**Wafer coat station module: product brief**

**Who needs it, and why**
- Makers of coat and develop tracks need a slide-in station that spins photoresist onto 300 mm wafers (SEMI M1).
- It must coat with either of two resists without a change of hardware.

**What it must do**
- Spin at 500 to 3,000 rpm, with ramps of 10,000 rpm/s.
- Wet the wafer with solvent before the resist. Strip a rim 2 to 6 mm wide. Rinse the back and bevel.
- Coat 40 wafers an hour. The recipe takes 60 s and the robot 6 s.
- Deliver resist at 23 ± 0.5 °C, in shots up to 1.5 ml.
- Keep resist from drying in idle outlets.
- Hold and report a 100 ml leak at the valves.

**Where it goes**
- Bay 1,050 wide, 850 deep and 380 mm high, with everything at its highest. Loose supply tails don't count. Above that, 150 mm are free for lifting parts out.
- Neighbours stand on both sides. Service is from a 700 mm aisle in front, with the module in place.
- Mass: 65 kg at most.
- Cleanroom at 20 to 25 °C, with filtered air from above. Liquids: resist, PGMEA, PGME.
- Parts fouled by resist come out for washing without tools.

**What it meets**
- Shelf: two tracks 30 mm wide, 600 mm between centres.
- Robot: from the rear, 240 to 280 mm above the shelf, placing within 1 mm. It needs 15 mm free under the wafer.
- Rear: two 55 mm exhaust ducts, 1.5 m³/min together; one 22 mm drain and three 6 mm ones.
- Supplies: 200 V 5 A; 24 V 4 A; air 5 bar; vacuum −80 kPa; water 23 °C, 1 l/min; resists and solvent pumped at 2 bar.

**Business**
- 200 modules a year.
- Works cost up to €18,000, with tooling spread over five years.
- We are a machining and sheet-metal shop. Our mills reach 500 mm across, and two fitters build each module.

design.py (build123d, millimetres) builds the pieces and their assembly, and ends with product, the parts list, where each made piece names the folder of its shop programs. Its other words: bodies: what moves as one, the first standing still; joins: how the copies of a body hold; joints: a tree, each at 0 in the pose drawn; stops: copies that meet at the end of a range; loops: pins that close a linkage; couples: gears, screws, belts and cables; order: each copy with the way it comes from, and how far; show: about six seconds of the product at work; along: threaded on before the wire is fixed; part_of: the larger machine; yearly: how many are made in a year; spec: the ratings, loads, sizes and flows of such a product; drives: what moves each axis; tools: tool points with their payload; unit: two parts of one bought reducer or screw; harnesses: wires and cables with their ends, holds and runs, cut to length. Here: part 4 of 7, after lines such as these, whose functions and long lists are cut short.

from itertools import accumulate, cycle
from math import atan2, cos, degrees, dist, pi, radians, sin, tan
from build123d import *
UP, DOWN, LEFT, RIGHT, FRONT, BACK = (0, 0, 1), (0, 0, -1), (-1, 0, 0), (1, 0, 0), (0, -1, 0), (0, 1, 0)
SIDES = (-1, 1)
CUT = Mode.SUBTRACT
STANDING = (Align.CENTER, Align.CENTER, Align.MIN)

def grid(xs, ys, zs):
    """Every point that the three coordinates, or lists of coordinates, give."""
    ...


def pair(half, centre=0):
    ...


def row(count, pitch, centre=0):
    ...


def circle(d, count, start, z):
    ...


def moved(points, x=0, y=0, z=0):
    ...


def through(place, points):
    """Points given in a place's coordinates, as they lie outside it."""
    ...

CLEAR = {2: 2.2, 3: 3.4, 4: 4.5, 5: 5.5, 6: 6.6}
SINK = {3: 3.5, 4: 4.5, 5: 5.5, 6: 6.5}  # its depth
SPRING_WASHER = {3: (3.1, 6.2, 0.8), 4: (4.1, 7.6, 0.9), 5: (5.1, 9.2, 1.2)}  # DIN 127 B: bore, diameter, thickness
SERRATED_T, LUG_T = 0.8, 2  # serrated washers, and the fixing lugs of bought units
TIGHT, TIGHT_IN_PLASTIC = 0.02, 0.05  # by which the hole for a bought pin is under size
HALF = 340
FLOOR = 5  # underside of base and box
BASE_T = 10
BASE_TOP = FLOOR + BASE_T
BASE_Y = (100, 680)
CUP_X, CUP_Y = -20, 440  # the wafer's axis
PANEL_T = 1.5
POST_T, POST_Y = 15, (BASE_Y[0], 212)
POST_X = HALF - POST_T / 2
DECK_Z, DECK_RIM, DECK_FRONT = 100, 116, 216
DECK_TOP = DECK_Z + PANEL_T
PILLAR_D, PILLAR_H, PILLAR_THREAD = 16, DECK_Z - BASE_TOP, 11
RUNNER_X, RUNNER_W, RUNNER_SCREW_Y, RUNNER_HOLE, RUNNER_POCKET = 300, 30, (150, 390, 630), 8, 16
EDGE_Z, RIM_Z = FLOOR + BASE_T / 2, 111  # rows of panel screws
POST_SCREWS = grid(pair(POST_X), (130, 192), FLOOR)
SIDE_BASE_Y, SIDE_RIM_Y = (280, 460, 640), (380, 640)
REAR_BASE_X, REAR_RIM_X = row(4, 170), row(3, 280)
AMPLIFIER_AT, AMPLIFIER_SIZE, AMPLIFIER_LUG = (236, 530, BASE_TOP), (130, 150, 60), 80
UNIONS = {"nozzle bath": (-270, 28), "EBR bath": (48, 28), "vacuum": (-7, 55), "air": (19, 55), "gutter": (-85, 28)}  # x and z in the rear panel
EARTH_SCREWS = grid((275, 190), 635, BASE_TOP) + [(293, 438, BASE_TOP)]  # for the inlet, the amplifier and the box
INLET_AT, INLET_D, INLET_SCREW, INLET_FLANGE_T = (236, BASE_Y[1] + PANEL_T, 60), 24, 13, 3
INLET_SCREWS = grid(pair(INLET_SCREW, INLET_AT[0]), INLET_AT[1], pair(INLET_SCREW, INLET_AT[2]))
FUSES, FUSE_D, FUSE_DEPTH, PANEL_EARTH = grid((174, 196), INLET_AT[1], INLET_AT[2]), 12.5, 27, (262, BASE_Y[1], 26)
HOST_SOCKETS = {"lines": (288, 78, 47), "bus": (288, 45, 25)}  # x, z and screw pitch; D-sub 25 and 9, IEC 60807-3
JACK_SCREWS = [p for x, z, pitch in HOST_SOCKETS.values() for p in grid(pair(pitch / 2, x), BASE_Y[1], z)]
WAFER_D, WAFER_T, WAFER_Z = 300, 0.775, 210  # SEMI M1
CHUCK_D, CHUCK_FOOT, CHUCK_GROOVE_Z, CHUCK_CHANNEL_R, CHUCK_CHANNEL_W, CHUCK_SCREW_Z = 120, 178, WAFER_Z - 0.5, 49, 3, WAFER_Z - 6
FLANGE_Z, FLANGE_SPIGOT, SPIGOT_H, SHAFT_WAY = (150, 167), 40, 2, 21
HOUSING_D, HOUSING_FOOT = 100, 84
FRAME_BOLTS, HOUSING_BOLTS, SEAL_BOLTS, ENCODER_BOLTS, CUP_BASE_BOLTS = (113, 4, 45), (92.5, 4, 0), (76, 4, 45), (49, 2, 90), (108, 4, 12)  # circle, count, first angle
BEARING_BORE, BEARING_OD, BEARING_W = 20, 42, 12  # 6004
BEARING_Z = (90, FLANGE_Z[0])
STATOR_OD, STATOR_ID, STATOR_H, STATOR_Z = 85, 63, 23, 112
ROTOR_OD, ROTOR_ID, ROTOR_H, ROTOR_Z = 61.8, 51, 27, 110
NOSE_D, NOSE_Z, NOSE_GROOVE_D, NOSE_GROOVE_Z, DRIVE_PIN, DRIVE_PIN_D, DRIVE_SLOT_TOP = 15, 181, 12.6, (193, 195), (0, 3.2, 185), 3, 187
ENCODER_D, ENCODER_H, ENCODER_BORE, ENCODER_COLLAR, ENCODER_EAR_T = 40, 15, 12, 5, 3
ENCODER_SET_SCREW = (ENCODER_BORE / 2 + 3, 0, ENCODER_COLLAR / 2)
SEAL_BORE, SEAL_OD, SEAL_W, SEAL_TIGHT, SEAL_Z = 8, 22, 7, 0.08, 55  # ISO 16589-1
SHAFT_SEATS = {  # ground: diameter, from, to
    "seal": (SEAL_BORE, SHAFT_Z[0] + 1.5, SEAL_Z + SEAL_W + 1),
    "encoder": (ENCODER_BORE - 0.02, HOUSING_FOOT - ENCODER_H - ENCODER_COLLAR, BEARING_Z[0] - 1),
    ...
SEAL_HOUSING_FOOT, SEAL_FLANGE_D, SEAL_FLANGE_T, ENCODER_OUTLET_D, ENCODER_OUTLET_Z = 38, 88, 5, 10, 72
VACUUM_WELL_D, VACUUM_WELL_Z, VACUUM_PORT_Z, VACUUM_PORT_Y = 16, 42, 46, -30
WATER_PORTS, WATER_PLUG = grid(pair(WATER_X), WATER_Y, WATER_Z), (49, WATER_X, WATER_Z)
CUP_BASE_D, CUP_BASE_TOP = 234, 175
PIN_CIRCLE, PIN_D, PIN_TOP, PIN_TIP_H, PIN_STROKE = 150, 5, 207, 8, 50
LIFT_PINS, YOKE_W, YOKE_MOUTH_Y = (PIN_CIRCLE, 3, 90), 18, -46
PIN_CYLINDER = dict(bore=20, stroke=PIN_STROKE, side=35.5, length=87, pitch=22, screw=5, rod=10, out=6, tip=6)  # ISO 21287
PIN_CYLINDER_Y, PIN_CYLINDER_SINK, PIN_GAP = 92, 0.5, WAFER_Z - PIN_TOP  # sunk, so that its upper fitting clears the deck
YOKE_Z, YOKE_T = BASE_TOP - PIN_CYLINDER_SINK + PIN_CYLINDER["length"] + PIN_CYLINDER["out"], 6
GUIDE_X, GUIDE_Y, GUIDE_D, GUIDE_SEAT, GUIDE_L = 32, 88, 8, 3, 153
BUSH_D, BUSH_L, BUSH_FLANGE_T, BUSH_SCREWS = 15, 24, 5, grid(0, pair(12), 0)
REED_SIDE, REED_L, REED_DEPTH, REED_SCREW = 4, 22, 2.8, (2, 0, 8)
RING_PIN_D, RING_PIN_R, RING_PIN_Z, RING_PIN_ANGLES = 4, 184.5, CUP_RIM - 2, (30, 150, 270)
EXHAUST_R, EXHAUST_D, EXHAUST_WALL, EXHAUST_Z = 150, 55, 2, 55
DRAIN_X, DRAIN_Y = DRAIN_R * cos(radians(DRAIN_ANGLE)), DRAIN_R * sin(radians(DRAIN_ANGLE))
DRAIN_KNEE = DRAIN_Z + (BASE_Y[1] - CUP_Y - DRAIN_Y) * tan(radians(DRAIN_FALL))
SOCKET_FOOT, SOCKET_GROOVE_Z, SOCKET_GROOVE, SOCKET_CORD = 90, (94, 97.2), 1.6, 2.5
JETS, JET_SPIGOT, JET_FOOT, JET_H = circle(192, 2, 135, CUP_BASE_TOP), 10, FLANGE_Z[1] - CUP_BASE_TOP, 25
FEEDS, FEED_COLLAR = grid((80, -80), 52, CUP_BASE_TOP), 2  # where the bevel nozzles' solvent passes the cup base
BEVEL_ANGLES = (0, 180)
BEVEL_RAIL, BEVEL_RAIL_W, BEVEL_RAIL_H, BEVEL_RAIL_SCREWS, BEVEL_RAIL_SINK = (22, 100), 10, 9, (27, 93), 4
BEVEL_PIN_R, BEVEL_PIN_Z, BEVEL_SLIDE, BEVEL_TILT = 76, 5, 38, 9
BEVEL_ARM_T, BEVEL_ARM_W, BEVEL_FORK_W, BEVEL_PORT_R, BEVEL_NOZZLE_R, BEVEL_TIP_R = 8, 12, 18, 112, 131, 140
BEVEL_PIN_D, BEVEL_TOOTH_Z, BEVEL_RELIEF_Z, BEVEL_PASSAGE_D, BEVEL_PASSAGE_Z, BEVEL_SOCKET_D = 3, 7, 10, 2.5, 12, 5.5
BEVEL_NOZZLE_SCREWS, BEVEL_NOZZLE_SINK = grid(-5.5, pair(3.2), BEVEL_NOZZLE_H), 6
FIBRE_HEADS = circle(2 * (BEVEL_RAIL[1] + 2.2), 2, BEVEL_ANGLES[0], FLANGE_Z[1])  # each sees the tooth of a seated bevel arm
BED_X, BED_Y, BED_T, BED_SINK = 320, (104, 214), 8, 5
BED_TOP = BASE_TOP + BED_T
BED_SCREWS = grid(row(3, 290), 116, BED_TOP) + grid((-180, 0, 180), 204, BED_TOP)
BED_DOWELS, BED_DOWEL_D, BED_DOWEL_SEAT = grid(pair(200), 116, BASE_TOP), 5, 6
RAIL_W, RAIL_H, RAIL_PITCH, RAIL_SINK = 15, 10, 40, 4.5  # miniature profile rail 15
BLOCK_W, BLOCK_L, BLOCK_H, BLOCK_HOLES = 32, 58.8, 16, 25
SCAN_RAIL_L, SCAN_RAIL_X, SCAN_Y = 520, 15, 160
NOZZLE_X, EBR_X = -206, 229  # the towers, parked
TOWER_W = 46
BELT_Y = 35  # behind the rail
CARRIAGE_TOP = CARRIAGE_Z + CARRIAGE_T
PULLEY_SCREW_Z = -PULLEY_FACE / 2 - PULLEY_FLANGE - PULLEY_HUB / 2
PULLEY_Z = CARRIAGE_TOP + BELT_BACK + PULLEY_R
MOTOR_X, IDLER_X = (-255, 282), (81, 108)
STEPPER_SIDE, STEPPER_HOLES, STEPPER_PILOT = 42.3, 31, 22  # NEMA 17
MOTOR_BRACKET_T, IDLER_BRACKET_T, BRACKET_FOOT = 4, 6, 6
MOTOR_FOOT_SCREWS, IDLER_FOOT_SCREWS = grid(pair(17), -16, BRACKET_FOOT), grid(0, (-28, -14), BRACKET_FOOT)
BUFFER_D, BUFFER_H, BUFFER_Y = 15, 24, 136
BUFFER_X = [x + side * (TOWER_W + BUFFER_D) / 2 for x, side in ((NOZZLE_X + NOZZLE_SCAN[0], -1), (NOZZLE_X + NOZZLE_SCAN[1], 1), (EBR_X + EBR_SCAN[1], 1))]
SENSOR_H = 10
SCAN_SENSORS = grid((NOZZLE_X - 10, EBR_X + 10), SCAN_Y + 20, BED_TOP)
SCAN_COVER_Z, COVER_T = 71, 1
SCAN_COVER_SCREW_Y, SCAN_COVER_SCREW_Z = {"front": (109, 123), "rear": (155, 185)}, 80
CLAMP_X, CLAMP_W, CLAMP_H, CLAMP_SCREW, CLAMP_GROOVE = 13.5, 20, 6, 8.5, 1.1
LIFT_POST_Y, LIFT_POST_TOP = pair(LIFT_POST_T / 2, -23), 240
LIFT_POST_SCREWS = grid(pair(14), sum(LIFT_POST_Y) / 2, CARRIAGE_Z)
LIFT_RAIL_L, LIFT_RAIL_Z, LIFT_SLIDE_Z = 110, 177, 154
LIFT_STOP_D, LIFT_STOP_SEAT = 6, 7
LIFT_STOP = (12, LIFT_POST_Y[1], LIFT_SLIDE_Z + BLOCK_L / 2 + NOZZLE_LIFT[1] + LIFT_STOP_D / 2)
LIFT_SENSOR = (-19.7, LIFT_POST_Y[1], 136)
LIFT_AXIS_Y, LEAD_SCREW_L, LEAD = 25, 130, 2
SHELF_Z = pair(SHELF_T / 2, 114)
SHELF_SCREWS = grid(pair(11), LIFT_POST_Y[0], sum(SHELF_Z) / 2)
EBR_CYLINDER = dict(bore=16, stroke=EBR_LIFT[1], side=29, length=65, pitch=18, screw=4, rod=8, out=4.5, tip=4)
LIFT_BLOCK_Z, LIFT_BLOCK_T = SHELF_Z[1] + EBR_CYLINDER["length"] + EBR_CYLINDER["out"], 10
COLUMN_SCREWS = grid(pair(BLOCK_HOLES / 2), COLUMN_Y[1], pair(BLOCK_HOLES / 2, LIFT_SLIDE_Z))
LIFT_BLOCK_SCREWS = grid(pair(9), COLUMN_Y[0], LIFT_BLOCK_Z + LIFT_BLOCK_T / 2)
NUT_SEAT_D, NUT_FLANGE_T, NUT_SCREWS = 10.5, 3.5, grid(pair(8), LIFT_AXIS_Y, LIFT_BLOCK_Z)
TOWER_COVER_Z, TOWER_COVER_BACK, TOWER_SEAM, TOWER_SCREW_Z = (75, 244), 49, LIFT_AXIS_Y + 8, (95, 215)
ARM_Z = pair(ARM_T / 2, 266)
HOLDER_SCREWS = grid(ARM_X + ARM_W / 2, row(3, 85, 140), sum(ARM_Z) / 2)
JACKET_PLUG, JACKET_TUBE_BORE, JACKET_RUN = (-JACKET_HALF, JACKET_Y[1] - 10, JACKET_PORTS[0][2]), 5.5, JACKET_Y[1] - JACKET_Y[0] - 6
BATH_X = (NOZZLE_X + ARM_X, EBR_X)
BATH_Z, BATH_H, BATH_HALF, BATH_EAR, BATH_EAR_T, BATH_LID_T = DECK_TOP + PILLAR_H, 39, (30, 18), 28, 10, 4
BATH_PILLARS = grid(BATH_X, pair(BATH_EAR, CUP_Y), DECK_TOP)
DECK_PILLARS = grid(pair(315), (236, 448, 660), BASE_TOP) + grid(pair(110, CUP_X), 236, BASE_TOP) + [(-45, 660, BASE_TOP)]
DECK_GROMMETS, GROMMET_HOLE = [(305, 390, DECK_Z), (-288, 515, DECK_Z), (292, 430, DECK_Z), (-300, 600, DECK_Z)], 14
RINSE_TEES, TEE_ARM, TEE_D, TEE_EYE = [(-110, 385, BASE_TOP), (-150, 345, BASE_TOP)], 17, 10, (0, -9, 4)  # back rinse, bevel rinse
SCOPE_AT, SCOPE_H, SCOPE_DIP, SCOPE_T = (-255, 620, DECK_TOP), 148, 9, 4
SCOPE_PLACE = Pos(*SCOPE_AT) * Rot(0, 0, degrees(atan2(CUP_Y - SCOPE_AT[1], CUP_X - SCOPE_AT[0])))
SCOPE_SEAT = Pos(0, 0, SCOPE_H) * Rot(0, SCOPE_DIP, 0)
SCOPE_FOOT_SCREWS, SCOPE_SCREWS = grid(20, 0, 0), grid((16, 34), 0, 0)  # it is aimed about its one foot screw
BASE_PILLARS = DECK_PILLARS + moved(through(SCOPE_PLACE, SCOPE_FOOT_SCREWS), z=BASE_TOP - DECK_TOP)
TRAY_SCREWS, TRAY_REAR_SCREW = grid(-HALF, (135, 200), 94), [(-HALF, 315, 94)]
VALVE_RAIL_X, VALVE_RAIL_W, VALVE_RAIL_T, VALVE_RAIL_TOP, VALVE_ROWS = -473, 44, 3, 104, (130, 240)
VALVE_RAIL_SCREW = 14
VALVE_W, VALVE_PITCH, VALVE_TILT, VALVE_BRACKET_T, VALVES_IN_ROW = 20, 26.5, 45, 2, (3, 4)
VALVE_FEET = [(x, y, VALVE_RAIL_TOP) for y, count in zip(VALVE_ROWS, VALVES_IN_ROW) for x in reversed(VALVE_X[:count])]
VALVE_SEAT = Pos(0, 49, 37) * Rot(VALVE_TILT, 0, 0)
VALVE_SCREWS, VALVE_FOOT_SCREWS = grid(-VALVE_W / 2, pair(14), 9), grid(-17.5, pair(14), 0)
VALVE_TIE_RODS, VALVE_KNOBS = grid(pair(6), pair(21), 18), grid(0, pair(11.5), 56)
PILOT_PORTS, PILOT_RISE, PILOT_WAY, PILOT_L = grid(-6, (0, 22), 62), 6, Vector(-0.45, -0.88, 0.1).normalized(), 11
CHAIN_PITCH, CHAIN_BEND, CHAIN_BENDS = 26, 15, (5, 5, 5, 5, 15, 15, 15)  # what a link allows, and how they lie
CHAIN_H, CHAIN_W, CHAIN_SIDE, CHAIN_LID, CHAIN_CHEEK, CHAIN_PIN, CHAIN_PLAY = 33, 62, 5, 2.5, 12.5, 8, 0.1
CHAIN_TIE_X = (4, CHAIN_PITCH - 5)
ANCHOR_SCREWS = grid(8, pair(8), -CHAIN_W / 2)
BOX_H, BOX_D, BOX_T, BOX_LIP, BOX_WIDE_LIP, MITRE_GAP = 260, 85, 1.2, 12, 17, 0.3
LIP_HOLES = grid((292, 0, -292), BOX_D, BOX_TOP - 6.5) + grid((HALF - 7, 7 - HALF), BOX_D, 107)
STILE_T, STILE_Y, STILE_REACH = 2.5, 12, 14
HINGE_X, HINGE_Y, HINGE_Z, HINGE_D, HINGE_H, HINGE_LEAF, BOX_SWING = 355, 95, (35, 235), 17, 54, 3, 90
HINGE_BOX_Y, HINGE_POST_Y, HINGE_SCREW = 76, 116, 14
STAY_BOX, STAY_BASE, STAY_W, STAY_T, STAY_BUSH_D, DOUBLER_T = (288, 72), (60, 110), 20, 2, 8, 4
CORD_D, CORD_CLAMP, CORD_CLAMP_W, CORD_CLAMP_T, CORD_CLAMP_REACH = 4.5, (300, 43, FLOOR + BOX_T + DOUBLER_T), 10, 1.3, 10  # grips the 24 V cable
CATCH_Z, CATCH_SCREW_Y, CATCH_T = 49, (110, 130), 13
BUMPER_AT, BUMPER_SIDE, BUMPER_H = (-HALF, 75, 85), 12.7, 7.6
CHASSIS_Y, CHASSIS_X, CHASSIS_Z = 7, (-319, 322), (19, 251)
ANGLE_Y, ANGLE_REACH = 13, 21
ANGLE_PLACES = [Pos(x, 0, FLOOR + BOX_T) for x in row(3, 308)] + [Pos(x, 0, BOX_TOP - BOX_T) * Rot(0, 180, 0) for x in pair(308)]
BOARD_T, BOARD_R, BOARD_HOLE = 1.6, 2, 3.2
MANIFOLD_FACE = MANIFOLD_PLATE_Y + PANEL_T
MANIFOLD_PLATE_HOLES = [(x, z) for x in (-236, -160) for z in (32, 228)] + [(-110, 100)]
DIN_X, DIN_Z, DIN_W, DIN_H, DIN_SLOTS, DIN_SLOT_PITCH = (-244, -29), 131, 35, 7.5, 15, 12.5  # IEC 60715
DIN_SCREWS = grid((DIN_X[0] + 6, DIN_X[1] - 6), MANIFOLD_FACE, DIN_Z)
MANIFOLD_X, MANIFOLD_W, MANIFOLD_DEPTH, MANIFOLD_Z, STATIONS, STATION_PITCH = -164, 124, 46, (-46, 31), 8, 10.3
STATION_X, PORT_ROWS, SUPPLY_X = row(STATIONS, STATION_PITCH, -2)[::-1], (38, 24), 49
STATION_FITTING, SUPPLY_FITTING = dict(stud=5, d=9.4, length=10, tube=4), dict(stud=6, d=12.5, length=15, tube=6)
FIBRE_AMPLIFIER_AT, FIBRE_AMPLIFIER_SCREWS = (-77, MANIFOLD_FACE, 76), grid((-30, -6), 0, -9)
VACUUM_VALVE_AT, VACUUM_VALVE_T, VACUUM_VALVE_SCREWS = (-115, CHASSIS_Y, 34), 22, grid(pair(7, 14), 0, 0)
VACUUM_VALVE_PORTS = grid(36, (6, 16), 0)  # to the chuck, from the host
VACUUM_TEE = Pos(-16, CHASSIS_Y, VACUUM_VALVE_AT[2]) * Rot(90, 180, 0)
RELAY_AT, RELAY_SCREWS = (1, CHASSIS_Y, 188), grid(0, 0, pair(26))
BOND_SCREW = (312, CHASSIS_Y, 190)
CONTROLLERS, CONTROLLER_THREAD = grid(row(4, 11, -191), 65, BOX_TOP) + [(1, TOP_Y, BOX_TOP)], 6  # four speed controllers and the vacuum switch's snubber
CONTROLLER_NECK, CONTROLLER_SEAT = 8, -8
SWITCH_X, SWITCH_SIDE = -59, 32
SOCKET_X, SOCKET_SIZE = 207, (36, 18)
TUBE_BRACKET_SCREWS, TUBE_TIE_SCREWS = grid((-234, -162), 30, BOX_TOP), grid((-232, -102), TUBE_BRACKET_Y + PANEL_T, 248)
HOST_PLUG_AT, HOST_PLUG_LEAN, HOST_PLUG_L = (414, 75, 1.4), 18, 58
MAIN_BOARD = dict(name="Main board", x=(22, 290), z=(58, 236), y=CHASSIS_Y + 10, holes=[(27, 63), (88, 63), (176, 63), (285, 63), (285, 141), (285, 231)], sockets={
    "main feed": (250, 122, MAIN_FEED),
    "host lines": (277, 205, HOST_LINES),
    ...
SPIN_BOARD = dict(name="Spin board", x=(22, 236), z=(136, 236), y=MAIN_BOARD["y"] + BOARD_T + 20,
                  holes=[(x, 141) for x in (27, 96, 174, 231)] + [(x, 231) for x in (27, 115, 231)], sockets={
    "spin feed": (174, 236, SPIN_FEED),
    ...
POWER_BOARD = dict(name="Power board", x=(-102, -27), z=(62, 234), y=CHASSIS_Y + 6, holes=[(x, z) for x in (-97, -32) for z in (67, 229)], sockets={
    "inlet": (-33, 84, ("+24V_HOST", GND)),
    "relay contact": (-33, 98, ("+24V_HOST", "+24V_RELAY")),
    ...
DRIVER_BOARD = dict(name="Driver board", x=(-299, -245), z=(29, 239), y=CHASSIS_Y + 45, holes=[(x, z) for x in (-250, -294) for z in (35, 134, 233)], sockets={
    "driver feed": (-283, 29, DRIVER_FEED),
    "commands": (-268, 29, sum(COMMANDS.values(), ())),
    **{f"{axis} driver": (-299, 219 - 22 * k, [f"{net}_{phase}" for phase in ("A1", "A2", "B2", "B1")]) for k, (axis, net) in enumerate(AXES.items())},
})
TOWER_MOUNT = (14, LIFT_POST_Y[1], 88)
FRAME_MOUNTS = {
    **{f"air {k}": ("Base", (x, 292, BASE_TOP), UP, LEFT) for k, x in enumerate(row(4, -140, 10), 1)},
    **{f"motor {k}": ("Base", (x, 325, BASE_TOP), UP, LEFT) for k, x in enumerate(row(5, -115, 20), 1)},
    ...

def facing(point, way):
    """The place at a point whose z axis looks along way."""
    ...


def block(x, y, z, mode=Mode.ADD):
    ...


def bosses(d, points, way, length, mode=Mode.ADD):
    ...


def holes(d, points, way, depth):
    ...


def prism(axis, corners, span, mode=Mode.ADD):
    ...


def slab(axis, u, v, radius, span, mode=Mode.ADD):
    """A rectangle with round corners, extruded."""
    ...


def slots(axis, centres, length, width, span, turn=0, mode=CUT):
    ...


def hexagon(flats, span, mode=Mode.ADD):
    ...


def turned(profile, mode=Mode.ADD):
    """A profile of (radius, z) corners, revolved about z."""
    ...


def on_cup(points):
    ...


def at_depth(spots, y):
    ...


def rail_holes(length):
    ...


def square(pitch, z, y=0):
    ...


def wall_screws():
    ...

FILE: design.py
def make_power_inlet():
    with BuildPart() as inlet:
        slab("Z", pair(17), pair(17), 3, (0, INLET_FLANGE_T))
        bosses(INLET_D, [(0, 0, -12)], UP, 30)
        holes(INLET_D - 4, [(0, 0, 18)], DOWN, 12)
        bosses(1.6, circle(10, 4, 45, 6), UP, 8)
        holes(CLEAR[3], square(2 * INLET_SCREW, 0), UP, INLET_FLANGE_T)
    return inlet.part


def make_fuse_holder():
    with BuildPart() as holder:
        turned([(0, -FUSE_DEPTH), (FUSE_D / 2 - 1, -FUSE_DEPTH), (FUSE_D / 2, -8), (FUSE_D / 2, 0), (7.5, 0), (7.5, 2, 0.5), (5.5, 2), (5.5, 5, 0.5), (0, 5)])
        block(pair(4), pair(0.6), (3.5, 5), CUT)  # the cap's slot
        for side in SIDES:
            root = side * (FUSE_D / 2 - 0.5)
            prism("Y", [(root, -7), (side * (FUSE_D / 2 + 0.6), -PANEL_T), (root, -PANEL_T)], pair(1.5))  # sprung barbs
    return holder.part


def d_sub(pitch):
    half = pitch / 2 - 4
    with BuildPart() as socket:
        slab("Z", pair(pitch / 2 + 3), pair(6.25), 1, (0, 1))
        prism("Z", [(-half, -4.6, 2.5), (half, -4.6, 2.5), (half - 1.6, 4.6, 2.5), (1.6 - half, 4.6, 2.5)], (-6, 7))
        prism("Z", [(0.5 - half, -4.2, 2), (half - 0.5, -4.2, 2), (half - 2, 4.2, 2), (2 - half, 4.2, 2)], (1, 7), CUT)
        pins = round(2 * half / 2.77) - 1
        bosses(1, grid(row(pins, 2.77), -1.42, 1) + grid(row(pins - 1, 2.77), 1.42, 1), UP, 5)
        holes(3.1, grid(pair(pitch / 2), 0, 0), UP, 1)
    return socket.part


# Bought parts: valve station and chain


def make_valve_body():
    with BuildPart() as body:
        slab("Z", pair(VALVE_W / 2), pair(25), 1, (0, 18))
        bosses(14, grid(0, pair(12), 0), DOWN, 14)  # flare nuts
        holes(4, grid(0, pair(12), -14), UP, 20)
        holes(2.5, [(0, -12, 3)], BACK, 24)
        holes(3, VALVE_SCREWS, RIGHT, 6)
        holes(3, VALVE_TIE_RODS, DOWN, 8)
    return body.part


def make_valve_actuator():
    with BuildPart() as actuator:
        slab("Z", pair(VALVE_W / 2), pair(25), 1, (18, 56))
        bosses(3, VALVE_TIE_RODS, DOWN, 8)
        holes(5, VALVE_KNOBS, DOWN, 8)
        holes(3, moved(PILOT_PORTS, z=-PILOT_RISE), DOWN, 4)
    return actuator.part


def make_pilot_elbow():
    knee = Vector(0, 0, PILOT_RISE)
    with BuildPart() as elbow:
        turned([(0, -3), (1.5, -3), (1.5, 0), (2.5, 0), (2.5, PILOT_RISE + 3.5, 1), (0, PILOT_RISE + 3.5)])
        hexagon(5.5, (0, 2))
        bosses(6.5, [knee], PILOT_WAY, PILOT_L)
        holes(4, [knee + PILOT_WAY * PILOT_L], -PILOT_WAY, 7)
        holes(1.2, [(0, 0, -3)], UP, PILOT_RISE + 4)
        holes(1, [knee], PILOT_WAY, PILOT_L)
    return elbow.part


def make_breather():
    with BuildPart() as breather:
        bosses(3, ORIGIN, DOWN, 3)
        hexagon(5.5, (0, 2.5))
        Hole(0.6)
    return breather.part


def make_valve_knob():
    with BuildPart() as knob:
        turned([(0, -6), (2.5, -6), (2.5, 0), (5, 0), (5, 2), (3, 2), (3, 3.5), (6, 3.5), (6, 9.5), (5.5, 10), (0, 10)])
        block(pair(6), pair(0.5), (9, 10), CUT)
    return knob.part


def make_tube_tag():
    with BuildPart() as tag:
        bosses(10, [(0, 0, -1.25)], UP, 2.5)
        block((4, 9), pair(2), pair(2.2))  # the tie's head
        slab("Y", (8, 17), pair(12), 1.5, (-2, -1))
        holes(8, [(0, 0, -3)], UP, 6)
    return tag.part


def make_leak_sensor():
    with BuildPart() as sensor:
        prism("X", [(0, -4), (3, -6.5), (22, -6.5), (22, 4), (0, 4)], pair(12))
        holes(3, [(0, 0, 0)], BACK, 7)
    return sensor.part


def chain_link(rear, front):
    """From its rear pivot along x; the chain bends toward +y. Cheeks stand at the ends where another link follows."""
    h, w, step = CHAIN_H / 2, CHAIN_W / 2, CHAIN_W / 2 - CHAIN_SIDE / 2
    gap = CHAIN_PLAY / 2
    wedge = gap + h * tan(radians(CHAIN_BEND / 2))
    with BuildPart() as link:
        prism("Z", [(gap, -h), (CHAIN_PITCH - gap, -h), (CHAIN_PITCH - gap, 0), (CHAIN_PITCH - wedge, h), (wedge, h), (gap, 0)], pair(w))
        for x in row(3, 6, CHAIN_PITCH / 2):
            block(pair(1.5, x), (-h, 1 - h), pair(w - 8), CUT)  # ribs of the outer lid
        for side in SIDES:
            way = (0, 0, side)
            block(pair(3, CHAIN_PITCH / 2), (-h, 1.5 - h), (side * (w - 4), side * w), CUT)  # the lid's catches
            if rear:
                holes(2 * (CHAIN_CHEEK + CHAIN_PLAY), [(0, 0, 0)], way, step + gap)
                bosses(2 * CHAIN_CHEEK, [(0, 0, side * (step + gap))], way, w - step - gap)
                holes(CHAIN_PIN - TIGHT, [(0, 0, 0)], way, w)
            if front:
                holes(2 * (CHAIN_CHEEK + CHAIN_PLAY), [(CHAIN_PITCH, 0, side * (step - gap))], way, CHAIN_SIDE)
                bosses(2 * CHAIN_CHEEK, [(CHAIN_PITCH, 0, 0)], way, step - gap)
                bosses(CHAIN_PIN, [(CHAIN_PITCH, 0, 0)], way, w)
        block(pair(2 * CHAIN_PITCH), pair(h - CHAIN_LID), pair(w - CHAIN_SIDE), CUT)
        if not rear:
            holes(4, ANCHOR_SCREWS, UP, CHAIN_SIDE)
        if not (rear and front):
            with Locations((CHAIN_TIE_X[rear], 0, CHAIN_SIDE - w)):  # bridge for a tie
                block(pair(3.5), pair(2.5), (0, 3.5))
                block(pair(2), pair(2.5), (0, 2), CUT)
    return link.part


# Bought parts: electrical box


def make_fixed_hinge_leaf():
    face, screw = HALF - HINGE_X, HINGE_POST_Y - HINGE_Y
    with BuildPart() as leaf:
        block((face, face + HINGE_LEAF), (8, screw + 8), pair(HINGE_H / 2))
        for span in ((-HINGE_H / 2, -12), (12.2, HINGE_H / 2)):
            prism("Z", [(face + 1, 8), (-4, -2), (2, 4), (face + HINGE_LEAF, 14)], span)
            bosses(HINGE_D, [(0, 0, span[0])], UP, span[1] - span[0])
        Cylinder(4, HINGE_H)
        holes(CLEAR[4], grid(face, screw, pair(HINGE_SCREW)), RIGHT, HINGE_LEAF)
    return leaf.part


def make_box_hinge_leaf():
    face, screw = HALF + STILE_T - HINGE_X, HINGE_BOX_Y - HINGE_Y
    with BuildPart() as leaf:
        block((face, face + HINGE_LEAF), (screw - 7, -9), pair(HINGE_H / 2))
        prism("Z", [(face + 1, -9), (face + HINGE_LEAF, -14), (2, -4), (-4, 2)], pair(12))
        Cylinder(HINGE_D / 2, 24)
        Hole(4.04)
        holes(CLEAR[4], grid(face, screw, pair(HINGE_SCREW)), RIGHT, HINGE_LEAF)
    return leaf.part


def make_magnetic_catch():
    with BuildPart() as catch:
        slab("X", (BOX_D, CATCH_SCREW_Y[1] + 7), pair(13), 2, (-CATCH_T, 0))
        holes(CLEAR[3], grid(0, CATCH_SCREW_Y, 0), LEFT, CATCH_T)
    return catch.part


def make_din_rail():
    with BuildPart() as rail:
        hat = [(0, 13.5), (DIN_H - 1, 13.5), (DIN_H - 1, DIN_W / 2), (DIN_H, DIN_W / 2), (DIN_H, 12.5), (1, 12.5)]
        prism("X", hat + [(y, -z) for y, z in hat[::-1]], DIN_X)
        slots("Y", [(x, 0) for x in row(DIN_SLOTS, DIN_SLOT_PITCH, sum(DIN_X) / 2)], 8, 4.5, (0, 1))
        holes(CLEAR[3], moved(DIN_SCREWS, 0, -MANIFOLD_FACE, -DIN_Z), BACK, 1)
    return rail.part


def rail_foot(half):
    """The groove and hooks by which a unit clips on the top-hat rail."""
    block(pair(half), (DIN_H - 1.05, DIN_H), pair(DIN_W / 2 + 0.05), CUT)
    block(pair(half), (0, DIN_H), pair(DIN_W / 2 - 0.5), CUT)


def make_valve_manifold():
    foot, top = MANIFOLD_Z
    first, last = STATION_X[0] + STATION_PITCH / 2, STATION_X[-1] - STATION_PITCH / 2
    with BuildPart() as manifold:
        slab("Y", pair(MANIFOLD_W / 2), MANIFOLD_Z, 2, (4, MANIFOLD_DEPTH))
        block(pair(4, -MANIFOLD_W / 2), (31, MANIFOLD_DEPTH), (foot + 3, 21), CUT)  # the end plate's waist
        rail_foot(MANIFOLD_W)
        with Locations(*grid(row(STATIONS + 1, STATION_PITCH, (first + last) / 2), 0, 0)):
            block(pair(0.3), pair(3, MANIFOLD_DEPTH), (foot, 19), CUT)  # seams between the valves
        for z in (19, -1, -5, -27, -38):
            block((last, first), pair(0.8, MANIFOLD_DEPTH), pair(0.4, z), CUT)
        holes(5, grid(STATION_X, MANIFOLD_DEPTH, (5, 13)), FRONT, 1)  # manual overrides
        holes(3, grid((first + 3, first + 14, last - 7), MANIFOLD_DEPTH, (17, -36)), FRONT, 4)
        for xs, fitting in ((STATION_X, STATION_FITTING), (SUPPLY_X, SUPPLY_FITTING)):
            holes(fitting["stud"], grid(xs, PORT_ROWS, top), DOWN, 5)
        block((-MANIFOLD_W / 2 - 14, -MANIFOLD_W / 2), (12, 30), (-36, -5))  # multi-pin socket
    return manifold.part


def manifold_fitting(stud, d, length, tube):
    """A round push-in fitting with its release ring."""
    r = d / 2
    with BuildPart() as fitting:
        turned([(1.25, -4), (stud / 2, -4), (stud / 2, 0), (r, 0), (r, length - 2.5), (r - 1.5, length - 2.5), (r - 1.5, length - 1.2), (r, length - 1.2), (r, length, 0.5),
                (tube / 2, length), (tube / 2, 1), (1.25, 1)])
    return fitting.part


def make_port_plug():
    with BuildPart() as plug:
        turned([(0, -9), (2, -9), (2, 0), (2.6, 10), (3.8, 10), (3.8, 18), (0, 18)])
    return plug.part


def make_silencer():
    with BuildPart() as silencer:
        turned([(2, -12), (3, -12), (3, 0), (4.5, 0), (4.5, 6, 1), (0, 6), (0, 4), (2, 4)])
    return silencer.part


def make_rail_end_clamp():
    with BuildPart() as clamp:
        slab("Y", pair(4), pair(24), 1, (4, 16))
        rail_foot(5)
        bosses(6, grid(0, 16, pair(16)), BACK, 2.5)
    return clamp.part


def make_fibre_amplifier():
    with BuildPart() as amplifier:
        prism("Z", [(-35, 0), (35, 0), (35, 38, 4), (-35, 38, 4)], pair(5))
        block((-35, 0), (0, LUG_T), (-13, 0))
        block((-5, 18), (37, 38), pair(3), CUT)  # display
        block((-19, -10), (38, 39), pair(2.5))  # keys
        block((-27, -23), (38, 39), pair(2.5))
        holes(CLEAR[3], FIBRE_AMPLIFIER_SCREWS, BACK, LUG_T)
    return amplifier.part


def make_vacuum_valve():
    with BuildPart() as valve:
        block((-22, 26), (0, VACUUM_VALVE_T), pair(9))
        block((-18, 2), (VACUUM_VALVE_T, 56), pair(9))  # solenoid
        bosses(9, VACUUM_VALVE_PORTS, LEFT, 10)
        holes(6, VACUUM_VALVE_PORTS, LEFT, 9)
        holes(CLEAR[3], VACUUM_VALVE_SCREWS, BACK, VACUUM_VALVE_T)
    return valve.part


def make_supply_relay():
    with BuildPart() as relay:
        block(pair(7.5), (0, LUG_T), pair(30))
        slab("Y", pair(7.5), pair(21), 1, (LUG_T, 43))
        block(pair(7.5), (42, 43), pair(0.5, 6), CUT)
        holes(CLEAR[3], RELAY_SCREWS, BACK, LUG_T)
    return relay.part


def make_speed_controller():
    """Its shoulder lies on z = 0, under the panel."""
    with BuildPart() as controller:
        slab("Z", pair(5), pair(10), 2, (-22, 0))
        bosses(9, grid(0, pair(5), -22), DOWN, 5)
        holes(4, grid(0, pair(5), -27), UP, 10)
        bosses(CONTROLLER_THREAD, ORIGIN, UP, CONTROLLER_NECK)
        holes(3, [(0, 0, CONTROLLER_NECK)], DOWN, CONTROLLER_NECK - CONTROLLER_SEAT)
        holes(1.5, [(0, 0, CONTROLLER_SEAT)], DOWN, 5)  # the seat that the needle throttles, and its passages
        for y, z in ((-5, CONTROLLER_SEAT + 1), (5, CONTROLLER_SEAT - 4)):
            holes(1.8, [(0, y, -17)], UP, 18 + z)
            holes(1.2, [(0, 0, z)], (0, y, 0), 5)
    return controller.part


def make_controller_needle():
    with BuildPart() as needle:
        turned([(0, CONTROLLER_SEAT - 2), (0.3, CONTROLLER_SEAT - 2), (0.8, CONTROLLER_SEAT + 3), (1.5, CONTROLLER_SEAT + 3), (1.5, 10), (2.5, 10), (2.5, 16), (2, 16.5), (0, 16.5)])
    return needle.part


def panel_barbs(half):
    """Two sprung barbs that catch under the box's top."""
    for side in SIDES:
        prism("Y", [(side * half, -BOX_T), (side * (half + 0.6), -BOX_T), (side * half, -BOX_T - 4)], pair(4))


def make_vacuum_switch():
    with BuildPart() as switch:
        slab("Z", pair(20), pair(20), 2, (0, 4))
        block(pair(SWITCH_SIDE / 2), pair(SWITCH_SIDE / 2), (-28, 0))
        panel_barbs(SWITCH_SIDE / 2)
        block(pair(13), (-12, 2), (3.5, 4), CUT)  # display
        bosses(9, [(6, 0, -28)], DOWN, 22)
        holes(4, [(6, 0, -50)], UP, 10)
    return switch.part


def make_top_socket():
    w, d = SOCKET_SIZE
    with BuildPart() as socket:
        slab("Z", pair(23), pair(d / 2 + 2), 1, (0, 5.5))
        block(pair(w / 2), pair(d / 2), (-12, 0))
        panel_barbs(w / 2)
        block(pair(w / 2 - 2), pair(d / 2 - 2), (-4, 5.5), CUT)
    return socket.part


def make_box_bumper():
    with BuildPart() as bumper:
        with BuildSketch():
            RectangleRounded(BUMPER_SIDE, BUMPER_SIDE, 2)
        extrude(amount=BUMPER_H, taper=5)
    return bumper.part


def make_host_plug():
    with BuildPart() as plug:
        slab("Z", pair(4.5), pair(6), 1, (0, HOST_PLUG_L))
        block(pair(3), pair(4.5), (0, 9), CUT)
        block(pair(2.5), (-7.5, -6), (4, 22))  # latch
    return plug.part


def make_wafer():
    r = WAFER_D / 2
    with BuildPart() as wafer:
        Cylinder(r, WAFER_T, align=STANDING)
        prism("Z", [(0, r - 1), (2, r + 1), (-2, r + 1)], (0, WAFER_T), CUT)
    return wafer.part


# Places


def at(points):
    return [Pos(*p) for p in points]


def along(points, way, out=0):
    """Places that look along way, so far out from the points."""
    return [facing(p, way) * Pos(0, 0, out) for p in points]


def aimed(point, z_way, x_way):
    return Plane(origin=point, x_dir=x_way, z_dir=z_way).location


def within(outer, inner):
    return [a * b for a in outer for b in inner]


def locked(washers, d):
    """The screws that stand on these spring washers."""
    return within(washers, [Pos(0, 0, SPRING_WASHER[d][2])])


def board_screws(board):
    return along(at_depth(board["holes"], board["y"]), BACK, BOARD_T)


def heading(place, way=UP):
    """A direction given in a place's coordinates, as it lies outside it."""
    return [round(v, 5) for v in (place * Pos(*way)).position - place.position]


HERE, ORIGIN = [Location()], [(0, 0, 0)]
CUP = Pos(CUP_X, CUP_Y, 0)
BUSHES = at(on_cup(grid(pair(GUIDE_X), GUIDE_Y, YOKE_Z)))
BEVELS = [CUP * Pos(0, 0, CUP_BASE_TOP) * Rot(0, 0, angle) for angle in BEVEL_ANGLES]
BEVEL_PIVOTS = within(BEVELS, [Pos(BEVEL_PIN_R, 0, BEVEL_PIN_Z)])
NOZZLE_TOWER, EBR_TOWER = TOWERS = at(grid((NOZZLE_X, EBR_X), SCAN_Y, 0))
CLAMPS = [tower * Pos(side * CLAMP_X, BELT_Y, CARRIAGE_TOP) for tower, side in zip(TOWERS, SIDES)]
MOTOR_FEET, IDLER_FEET = (at(grid(xs, BED_Y[1], BED_TOP)) for xs in (MOTOR_X, IDLER_X))
MOTORS = [aimed(p, FRONT, RIGHT) for p in grid(MOTOR_X, BED_Y[1], PULLEY_Z)]
PULLEYS, IDLERS = ([aimed(p, FRONT, RIGHT) for p in grid(xs, SCAN_Y + BELT_Y, PULLEY_Z)] for xs in (MOTOR_X, IDLER_X))
LIFT_RAILS = within(TOWERS, [aimed((0, LIFT_POST_Y[1], LIFT_RAIL_Z), BACK, UP)])
LIFT_MOTOR_PLACE = NOZZLE_TOWER * Pos(0, LIFT_AXIS_Y, SHELF_Z[0])
PIN_CYLINDER_PLACE = CUP * Pos(0, PIN_CYLINDER_Y, BASE_TOP - PIN_CYLINDER_SINK)
EBR_CYLINDER_PLACE = EBR_TOWER * Pos(0, LIFT_AXIS_Y, SHELF_Z[1]) * Rot(0, 0, -90)
CYLINDERS = ((PIN_CYLINDER_PLACE, PIN_CYLINDER), (EBR_CYLINDER_PLACE, EBR_CYLINDER))
REEDS = [place * Rot(0, 0, turn) * Pos(size["side"] / 2 - REED_DEPTH, 0, 17 + rise)
         for (place, size), turns in zip(CYLINDERS, ((180, 0), (180, 180))) for turn, rise in zip(turns, (0, size["stroke"]))]
SENSORS = at(SCAN_SENSORS) + [NOZZLE_TOWER * aimed(LIFT_SENSOR, BACK, UP)]
HEADS, BATHS = (at(grid(BATH_X, CUP_Y, z)) for z in (0, BATH_Z))
BEVEL_NOZZLES = within(BEVELS, [Pos(BEVEL_NOZZLE_R, 0, BEVEL_RAIL_H + BEVEL_ARM_T)])
JACKET = HEADS[0] * Pos(0, 0, ARM_Z[1])
VALVES = within(at(VALVE_FEET), [VALVE_SEAT])
STAY_PINS = along([(*STAY_BOX, FLOOR), (*STAY_BASE, FLOOR)], DOWN)
MANIFOLD = Pos(MANIFOLD_X, MANIFOLD_FACE, DIN_Z)
STAY_WAY = tuple((Vector(*STAY_BASE) - Vector(*STAY_BOX)).normalized())

ENCODER_HUB = CUP * Pos(0, 0, SHAFT_SEATS["encoder"][1])
AMPLIFIER_WASHERS = along(grid(AMPLIFIER_AT[0], pair(AMPLIFIER_LUG, AMPLIFIER_AT[1]), BASE_TOP), UP, LUG_T)
TOWER_WASHERS = within(TOWERS, [p for side in SIDES for p in along(grid(side * TOWER_W / 2, sum(LIFT_POST_Y) / 2, TOWER_SCREW_Z), (side, 0, 0), COVER_T)])
HOLDER_WASHERS = within([NOZZLE_TOWER], along(HOLDER_SCREWS, RIGHT, COVER_T))
SCOPE_FOOT_WASHERS, SCOPE_WASHERS = within([SCOPE_PLACE], along(SCOPE_FOOT_SCREWS, UP, SCOPE_T)), within([SCOPE_PLACE * SCOPE_SEAT], along(SCOPE_SCREWS, DOWN))
LIP_WASHERS, CORD_WASHERS = along([LIP_HOLES[0], LIP_HOLES[3]], BACK), along([CORD_CLAMP], UP, 2 * CORD_CLAMP_T)
ANGLE_WASHERS, CHASSIS_WASHERS = within(ANGLE_PLACES, along([(0, ANGLE_Y, 0)], DOWN, BOX_T)), within(ANGLE_PLACES, along([(0, CHASSIS_Y, ANGLE_REACH)], BACK))
TUBE_BRACKET_WASHERS = along(TUBE_BRACKET_SCREWS, UP)
PILOT_SEATS = within(VALVES, at(moved(PILOT_PORTS, z=-PILOT_RISE)))
VALVE_WASHERS = within(VALVES, along(VALVE_SCREWS, LEFT, VALVE_BRACKET_T))
CHASSIS_SPOTS = [spot for board in (MAIN_BOARD, SPIN_BOARD, POWER_BOARD, DRIVER_BOARD) for spot in board["holes"]] + MANIFOLD_PLATE_HOLES
ANGLE_NUTS = along([(0, ANGLE_Y, 0)], UP, PANEL_T) + along([(0, CHASSIS_Y, ANGLE_REACH)], FRONT, 2 * PANEL_T)
NUTS = {  # the clinch nuts of each thin sheet
    "Deck": along(grid(REAR_RIM_X, BASE_Y[1], RIM_Z), FRONT, PANEL_T) + along(grid(HALF, SIDE_RIM_Y, RIM_Z), LEFT, PANEL_T)
    + along(grid(-HALF, SIDE_RIM_Y + pair(VALVE_RAIL_SCREW, VALVE_ROWS[1]), RIM_Z), RIGHT, PANEL_T),
    "Left panel": along(TRAY_REAR_SCREW, RIGHT),
    "Rear panel": along(INLET_SCREWS, FRONT, PANEL_T),
    "Chassis angle": within(ANGLE_PLACES, ANGLE_NUTS),
    "Chassis": along(at_depth(CHASSIS_SPOTS, CHASSIS_Y) + moved(VACUUM_VALVE_SCREWS, *VACUUM_VALVE_AT) + moved(RELAY_SCREWS, *RELAY_AT)
                     + through(VACUUM_TEE, [(*TEE_EYE[:2], 0)]) + [BOND_SCREW], FRONT, PANEL_T),
    "Manifold plate": along(DIN_SCREWS + moved(FIBRE_AMPLIFIER_SCREWS, *FIBRE_AMPLIFIER_AT), FRONT, PANEL_T),
    "Tube bracket": along(TUBE_BRACKET_SCREWS, DOWN, BOX_T + PANEL_T) + along(TUBE_TIE_SCREWS, FRONT, PANEL_T),
}

PLACES = {
    # Frame
    "Base": HERE,
    "Runner": at(grid(pair(RUNNER_X), 0, 0)),
    "Runner screw": along(grid(pair(RUNNER_X), RUNNER_SCREW_Y, FLOOR), DOWN),
    "Hinge post": [Pos(POST_X, 0, 0)],
    "Chain post": [Pos(-POST_X, 0, 0)],
    "Post screw": along(POST_SCREWS, DOWN, -SINK[6]),
    "Pillar": at(BASE_PILLARS + BATH_PILLARS),
    "Pillar screw": along(BASE_PILLARS, DOWN, BASE_T - SINK[5]),
    "Front wall": [Pos(0, BASE_Y[0], 0)],
    "Wall trim": [Pos(0, BASE_Y[0], 0) * Rot(0, 0, -90)],
    "Wall screw": along(wall_screws(), FRONT, PANEL_T),
    "Left panel": [Pos(-HALF - PANEL_T, 0, 0)],
    "Left panel nut": NUTS["Left panel"],
    "Right panel": [Pos(HALF, 0, 0)],
    "Port trim": [Pos(HALF, 0, 0)],
    "Side panel screw": [p for side in SIDES for p in along(grid(side * HALF, SIDE_BASE_Y, EDGE_Z), (side, 0, 0), PANEL_T)],
    "Side rim screw": [p for side in SIDES for p in along(grid(side * HALF, SIDE_RIM_Y, RIM_Z), (side, 0, 0), PANEL_T)],
    "Rear panel": [Pos(0, BASE_Y[1], 0)],
    "Rear panel nut": NUTS["Rear panel"],
    "Rear panel screw": along(grid(REAR_BASE_X, BASE_Y[1], EDGE_Z), BACK, PANEL_T),
    "Rear rim screw": along(grid(REAR_RIM_X, BASE_Y[1], RIM_Z), BACK, PANEL_T),
    "Deck": HERE,
    "Deck nut": NUTS["Deck"],
    "Deck screw": along(DECK_PILLARS, UP, PILLAR_H + PANEL_T),
    "Well rim": at(on_cup([(0, 0, DECK_TOP)])),
    "Hole rim": at(moved(DECK_GROMMETS, z=PANEL_T)),
    "Deck trim": [Pos(0, DECK_FRONT, DECK_RIM)],
    "Grommet": at(DECK_GROMMETS),
    "Exhaust riser": at(on_cup(grid(pair(EXHAUST_R), 0, EXHAUST_Z))),
    "Exhaust pipe": within(at(on_cup(grid(pair(EXHAUST_R), 0, EXHAUST_Z))), [Rot(-90, 0, 180)]),
    "Drain pipe": [CUP * Pos(DRAIN_X, DRAIN_Y, DRAIN_KNEE)],
    "Exhaust socket": at(on_cup(grid(pair(EXHAUST_R), 0, 0))),
    "Drain socket": [CUP * Pos(DRAIN_X, DRAIN_Y, 0)],
    "Exhaust O-ring": at(on_cup(grid(pair(EXHAUST_R), 0, sum(SOCKET_GROOVE_Z) / 2))),
    "Drain O-ring": [CUP * Pos(DRAIN_X, DRAIN_Y, sum(SOCKET_GROOVE_Z) / 2)],
    "Rinse tee": at(RINSE_TEES),
    "Tee screw": at(moved(RINSE_TEES, *TEE_EYE)),
    "Servo amplifier": [Pos(*AMPLIFIER_AT)],
    "Amplifier washer": AMPLIFIER_WASHERS,
    "Amplifier screw": locked(AMPLIFIER_WASHERS, 4),
    "Earth washer": at(EARTH_SCREWS),
    "Earth screw": along(EARTH_SCREWS, UP, SERRATED_T),
    "Power inlet": [Pos(*INLET_AT) * Rot(-90, 0, 0)],
    "Inlet screw": along(INLET_SCREWS, BACK, INLET_FLANGE_T),
    "Fuse holder": along(FUSES, BACK),
    "Panel earth screw": along([PANEL_EARTH], BACK, PANEL_T),
    "Panel earth washer": along([PANEL_EARTH], FRONT),
    "Panel earth nut": along([PANEL_EARTH], FRONT, SERRATED_T),
    **{f"Host {name} socket": [Pos(x, INLET_AT[1], z) * Rot(-90, 0, 0)] for name, (x, z, pitch) in HOST_SOCKETS.items()},
    "Jack screw": along(JACK_SCREWS, BACK, PANEL_T + 1),
    "Jack nut": along(JACK_SCREWS, FRONT),
    "Bulkhead union": along(at_depth(UNIONS.values(), BASE_Y[1]), BACK, PANEL_T),
    "Union nut": along(at_depth(UNIONS.values(), BASE_Y[1]), FRONT),
    "Frame tie mount": [aimed(*mount[1:]) for mount in FRAME_MOUNTS.values()],
    # Spindle
    "Motor frame": [CUP],
    "Motor frame screw": along(on_cup(circle(*FRAME_BOLTS, FLOOR)), DOWN, -SINK[5]),
    "Motor housing": [CUP],
    "Motor flange": [CUP],
    "Flange screw": along(on_cup(circle(*FRAME_BOLTS, FLANGE_Z[1])), UP, -SINK[5]),
    "Housing screw": along(on_cup(circle(*HOUSING_BOLTS, FLANGE_Z[1])), UP, -SINK[4]),
    "Spin motor stator": [CUP * Pos(0, 0, STATOR_Z)],
    "Spin motor rotor": [CUP * Pos(0, 0, ROTOR_Z)],
    "Rotor hub": [CUP * Pos(0, 0, ROTOR_Z)],
    "Spindle shaft": [CUP],
    "Bearing inner ring": at(on_cup(grid(0, 0, BEARING_Z))),
    "Bearing outer ring": at(on_cup(grid(0, 0, BEARING_Z))),
    "Preload washer": [CUP * Pos(0, 0, BEARING_Z[1] + BEARING_W)],
    "Encoder": [CUP * Pos(0, 0, HOUSING_FOOT)],
    "Encoder hub": [ENCODER_HUB],
    "Encoder set screw": within([ENCODER_HUB], along([ENCODER_SET_SCREW], RIGHT)),
    "Encoder screw": along(on_cup(circle(*ENCODER_BOLTS, HOUSING_FOOT)), DOWN, ENCODER_EAR_T),
    "Seal housing": [CUP],
    "Vacuum seal": [CUP * Pos(0, 0, SEAL_Z)],
    "Seal housing screw": along(on_cup(circle(*SEAL_BOLTS, HOUSING_FOOT)), DOWN, SEAL_FLANGE_T),
    "Vacuum fitting": along(on_cup([(0, VACUUM_PORT_Y, VACUUM_PORT_Z)]), FRONT),
    "Water elbow": [aimed(p, FRONT, DOWN) for p in on_cup(WATER_PORTS)],
    "Water plug": along(on_cup([WATER_PLUG]), RIGHT) + [JACKET * facing(JACKET_PLUG, LEFT)],
    "Chuck": [CUP],
    "Chuck O-ring": [CUP * Pos(0, 0, sum(NOSE_GROOVE_Z) / 2)],
    "Drive pin": along(on_cup([DRIVE_PIN]), BACK),
    "Chuck screw": [CUP * Pos(0, 0, CHUCK_SCREW_Z)],
    "Wafer": [CUP * Pos(0, 0, WAFER_Z)],
    # Lift pins
    "Pin cylinder": [PIN_CYLINDER_PLACE],
    "Pin cylinder rod": [PIN_CYLINDER_PLACE],
    "Pin cylinder screw": along(on_cup(square(PIN_CYLINDER["pitch"], FLOOR, PIN_CYLINDER_Y)), DOWN, -SINK[5]),
    "Air elbow": [place * aimed((0, size["side"] / 2, z), BACK, way) for place, size in CYLINDERS for z, way in ((6, RIGHT), (size["length"] - 6, DOWN))],
    "Reed switch": REEDS,
    "Reed switch screw": within(REEDS, along([REED_SCREW], RIGHT)),
    "Guide rod": at(on_cup(grid(pair(GUIDE_X), GUIDE_Y, BASE_TOP - GUIDE_SEAT))),
    "Guide rod screw": along(on_cup(grid(pair(GUIDE_X), GUIDE_Y, FLOOR)), DOWN, -SINK[4]),
    "Ball bush": BUSHES,
    "Bush screw": within(BUSHES, along(BUSH_SCREWS, DOWN, BUSH_FLANGE_T)),
    "Pin yoke": [CUP * Pos(0, 0, YOKE_Z)],
    "Yoke screw": [CUP * Pos(0, PIN_CYLINDER_Y, YOKE_Z + YOKE_T)],
    "Lift pin": at(on_cup(circle(*LIFT_PINS, YOKE_Z + YOKE_T))),
    "Pin tip": at(on_cup(circle(*LIFT_PINS, PIN_TOP - PIN_TIP_H))),
    "Lift pin screw": along(on_cup(circle(*LIFT_PINS, YOKE_Z)), DOWN),
    # Cup
    "Cup base": [CUP],
    "Cup base screw": along(on_cup(circle(*CUP_BASE_BOLTS, CUP_BASE_TOP)), UP, -SINK[4]),
    "Back rinse jet": at(on_cup(JETS)),
    "Feed bush": at(on_cup(FEEDS)),
    "Jet fitting": along(on_cup(JETS + FEEDS), DOWN, -JET_FOOT),
    "Fibre head": at(on_cup(FIBRE_HEADS)),
    "Bevel rail": BEVELS,
    "Bevel rail screw": within(BEVELS, along(grid(BEVEL_RAIL_SCREWS, 0, BEVEL_RAIL_H), UP, -BEVEL_RAIL_SINK)),
    "Bevel slider": within(BEVELS, [Pos(BEVEL_PIN_R, 0, 0)]),
    "Bevel arm": BEVELS,
    "Bevel pin": within(BEVELS, along([(BEVEL_PIN_R, -BEVEL_FORK_W / 2, BEVEL_PIN_Z)], BACK)),
    "Bevel plug": within(BEVELS, along([(BEVEL_TIP_R, 0, BEVEL_PASSAGE_Z)], RIGHT)),
    "Bevel nozzle": BEVEL_NOZZLES,
    "Bevel nozzle screw": within(BEVEL_NOZZLES, along(BEVEL_NOZZLE_SCREWS, UP, -BEVEL_NOZZLE_SINK)),
    "Bevel elbow": within(BEVELS, [aimed((BEVEL_PORT_R, 0, BEVEL_RAIL_H + BEVEL_ARM_T), UP, LEFT)]),
    "Feed elbow": [CUP * aimed(p, UP, way) for p, way in zip(moved(FEEDS, z=FEED_COLLAR), (LEFT, RIGHT))],
    "Outer cup": [CUP],
    "Inner cup": [CUP],
    "Airflow ring": [CUP],
    "Ring pin": [CUP * Rot(0, 0, angle) * facing((RING_PIN_R, 0, RING_PIN_Z), RIGHT) for angle in RING_PIN_ANGLES],
    "Cup cover": [CUP],
    # Scan drives: the nozzle arm's first, then the EBR arm's
    "Scan bed": HERE,
    "Bed dowel": along(BED_DOWELS, UP, -BED_DOWEL_SEAT),
    "Bed screw": along(BED_SCREWS, UP, -BED_SINK),
    "Scan rail": [Pos(SCAN_RAIL_X, SCAN_Y, BED_TOP)],
    "Scan rail block": within(TOWERS, [Pos(0, 0, BED_TOP)]),
    "Scan rail screw": along(grid([SCAN_RAIL_X + x for x in rail_holes(SCAN_RAIL_L)], SCAN_Y, BED_TOP), UP, RAIL_H - RAIL_SINK),
    "Buffer": at(grid(BUFFER_X, BUFFER_Y, BED_TOP)),
    "Buffer screw": along(grid(BUFFER_X, BUFFER_Y, BED_TOP), UP, BUFFER_H),
    "Home sensor": SENSORS,
    "Sensor screw": within(SENSORS, [Pos(0, 0, SENSOR_H)]),
    "Motor bracket": MOTOR_FEET,
    "Motor bracket screw": within(MOTOR_FEET, at(MOTOR_FOOT_SCREWS)),
    "Scan motor": MOTORS,
    "Scan motor shaft": MOTORS,
    "Scan motor screw": within(MOTORS, at(square(STEPPER_HOLES, MOTOR_BRACKET_T))),
    "Scan pulley": PULLEYS,
    "Pulley set screw": within(PULLEYS, along([(0, 7, PULLEY_SCREW_Z)], BACK)),
    "Idler bracket": IDLER_FEET,
    "Idler bracket screw": within(IDLER_FEET, at(IDLER_FOOT_SCREWS)),
    "Idler pulley": IDLERS,
    "Idler axle": IDLERS,
    "Nozzle belt": PULLEYS[:1],
    "EBR belt": IDLERS[1:],
    "Nozzle carriage": [NOZZLE_TOWER],
    "EBR carriage": [EBR_TOWER],
    "Carriage screw": within(TOWERS, along(square(BLOCK_HOLES, CARRIAGE_TOP), UP, -SINK[3])),
    "Belt clamp": CLAMPS,
    "Belt clamp screw": within(CLAMPS, at(grid(0, pair(CLAMP_SCREW), CLAMP_H))),
    "Front scan cover": HERE,
    "Rear scan cover": HERE,
    "Scan cover screw": [p for side in SIDES for ys in SCAN_COVER_SCREW_Y.values() for p in along(grid(side * (HALF - POST_T), ys, SCAN_COVER_SCREW_Z), (-side, 0, 0), PANEL_T)],
    # Towers and arms
    "Lift post": TOWERS,
    "Lift post screw": within(TOWERS, along(LIFT_POST_SCREWS, DOWN, -SINK[4])),
    "Lift rail": LIFT_RAILS,
    "Lift rail block": within(LIFT_RAILS, [Pos(LIFT_SLIDE_Z - LIFT_RAIL_Z, 0, 0)]),
    "Lift rail screw": within(LIFT_RAILS, at(grid(rail_holes(LIFT_RAIL_L), 0, RAIL_H - RAIL_SINK))),
    "Lift stop pin": within(TOWERS, along([LIFT_STOP], BACK, -LIFT_STOP_SEAT)),
    "Motor shelf": [NOZZLE_TOWER],
    "Cylinder shelf": [EBR_TOWER],
    "Shelf screw": within(TOWERS, along(SHELF_SCREWS, FRONT, -SINK[4])),
    "Lift motor": [LIFT_MOTOR_PLACE],
    "Lift lead screw": [LIFT_MOTOR_PLACE * Pos(0, 0, -20)],
    "Lift nut": [NOZZLE_TOWER * Pos(0, LIFT_AXIS_Y, LIFT_BLOCK_Z)],
    "Lift motor screw": within([NOZZLE_TOWER], along(square(STEPPER_HOLES, SHELF_Z[1], LIFT_AXIS_Y), UP, -SINK[3])),
    "Lift nut screw": within([NOZZLE_TOWER], along(NUT_SCREWS, DOWN, NUT_FLANGE_T)),
    "EBR cylinder": [EBR_CYLINDER_PLACE],
    "EBR cylinder rod": [EBR_CYLINDER_PLACE],
    "EBR cylinder screw": within([EBR_TOWER], along(square(EBR_CYLINDER["pitch"], SHELF_Z[0], LIFT_AXIS_Y), DOWN, -SINK[4])),
    "Lift column": TOWERS,
    "Column screw": within(TOWERS, along(COLUMN_SCREWS, BACK, -SINK[3])),
    "Nut block": [NOZZLE_TOWER],
    "Rod block": [EBR_TOWER],
    "Lift block screw": within(TOWERS, along(LIFT_BLOCK_SCREWS, FRONT, -SINK[4])),
    "Rod screw": [EBR_TOWER * Pos(0, LIFT_AXIS_Y, LIFT_BLOCK_Z + LIFT_BLOCK_T)],
    "Tower tie mount": within(TOWERS, [aimed(TOWER_MOUNT, BACK, RIGHT)]),
    "Tower cover": TOWERS,
    "Tower side": TOWERS,
    "Tower cover washer": TOWER_WASHERS,
    "Tower cover screw": locked(TOWER_WASHERS, 3),
    "Nozzle arm": [NOZZLE_TOWER],
    "EBR arm": [EBR_TOWER],
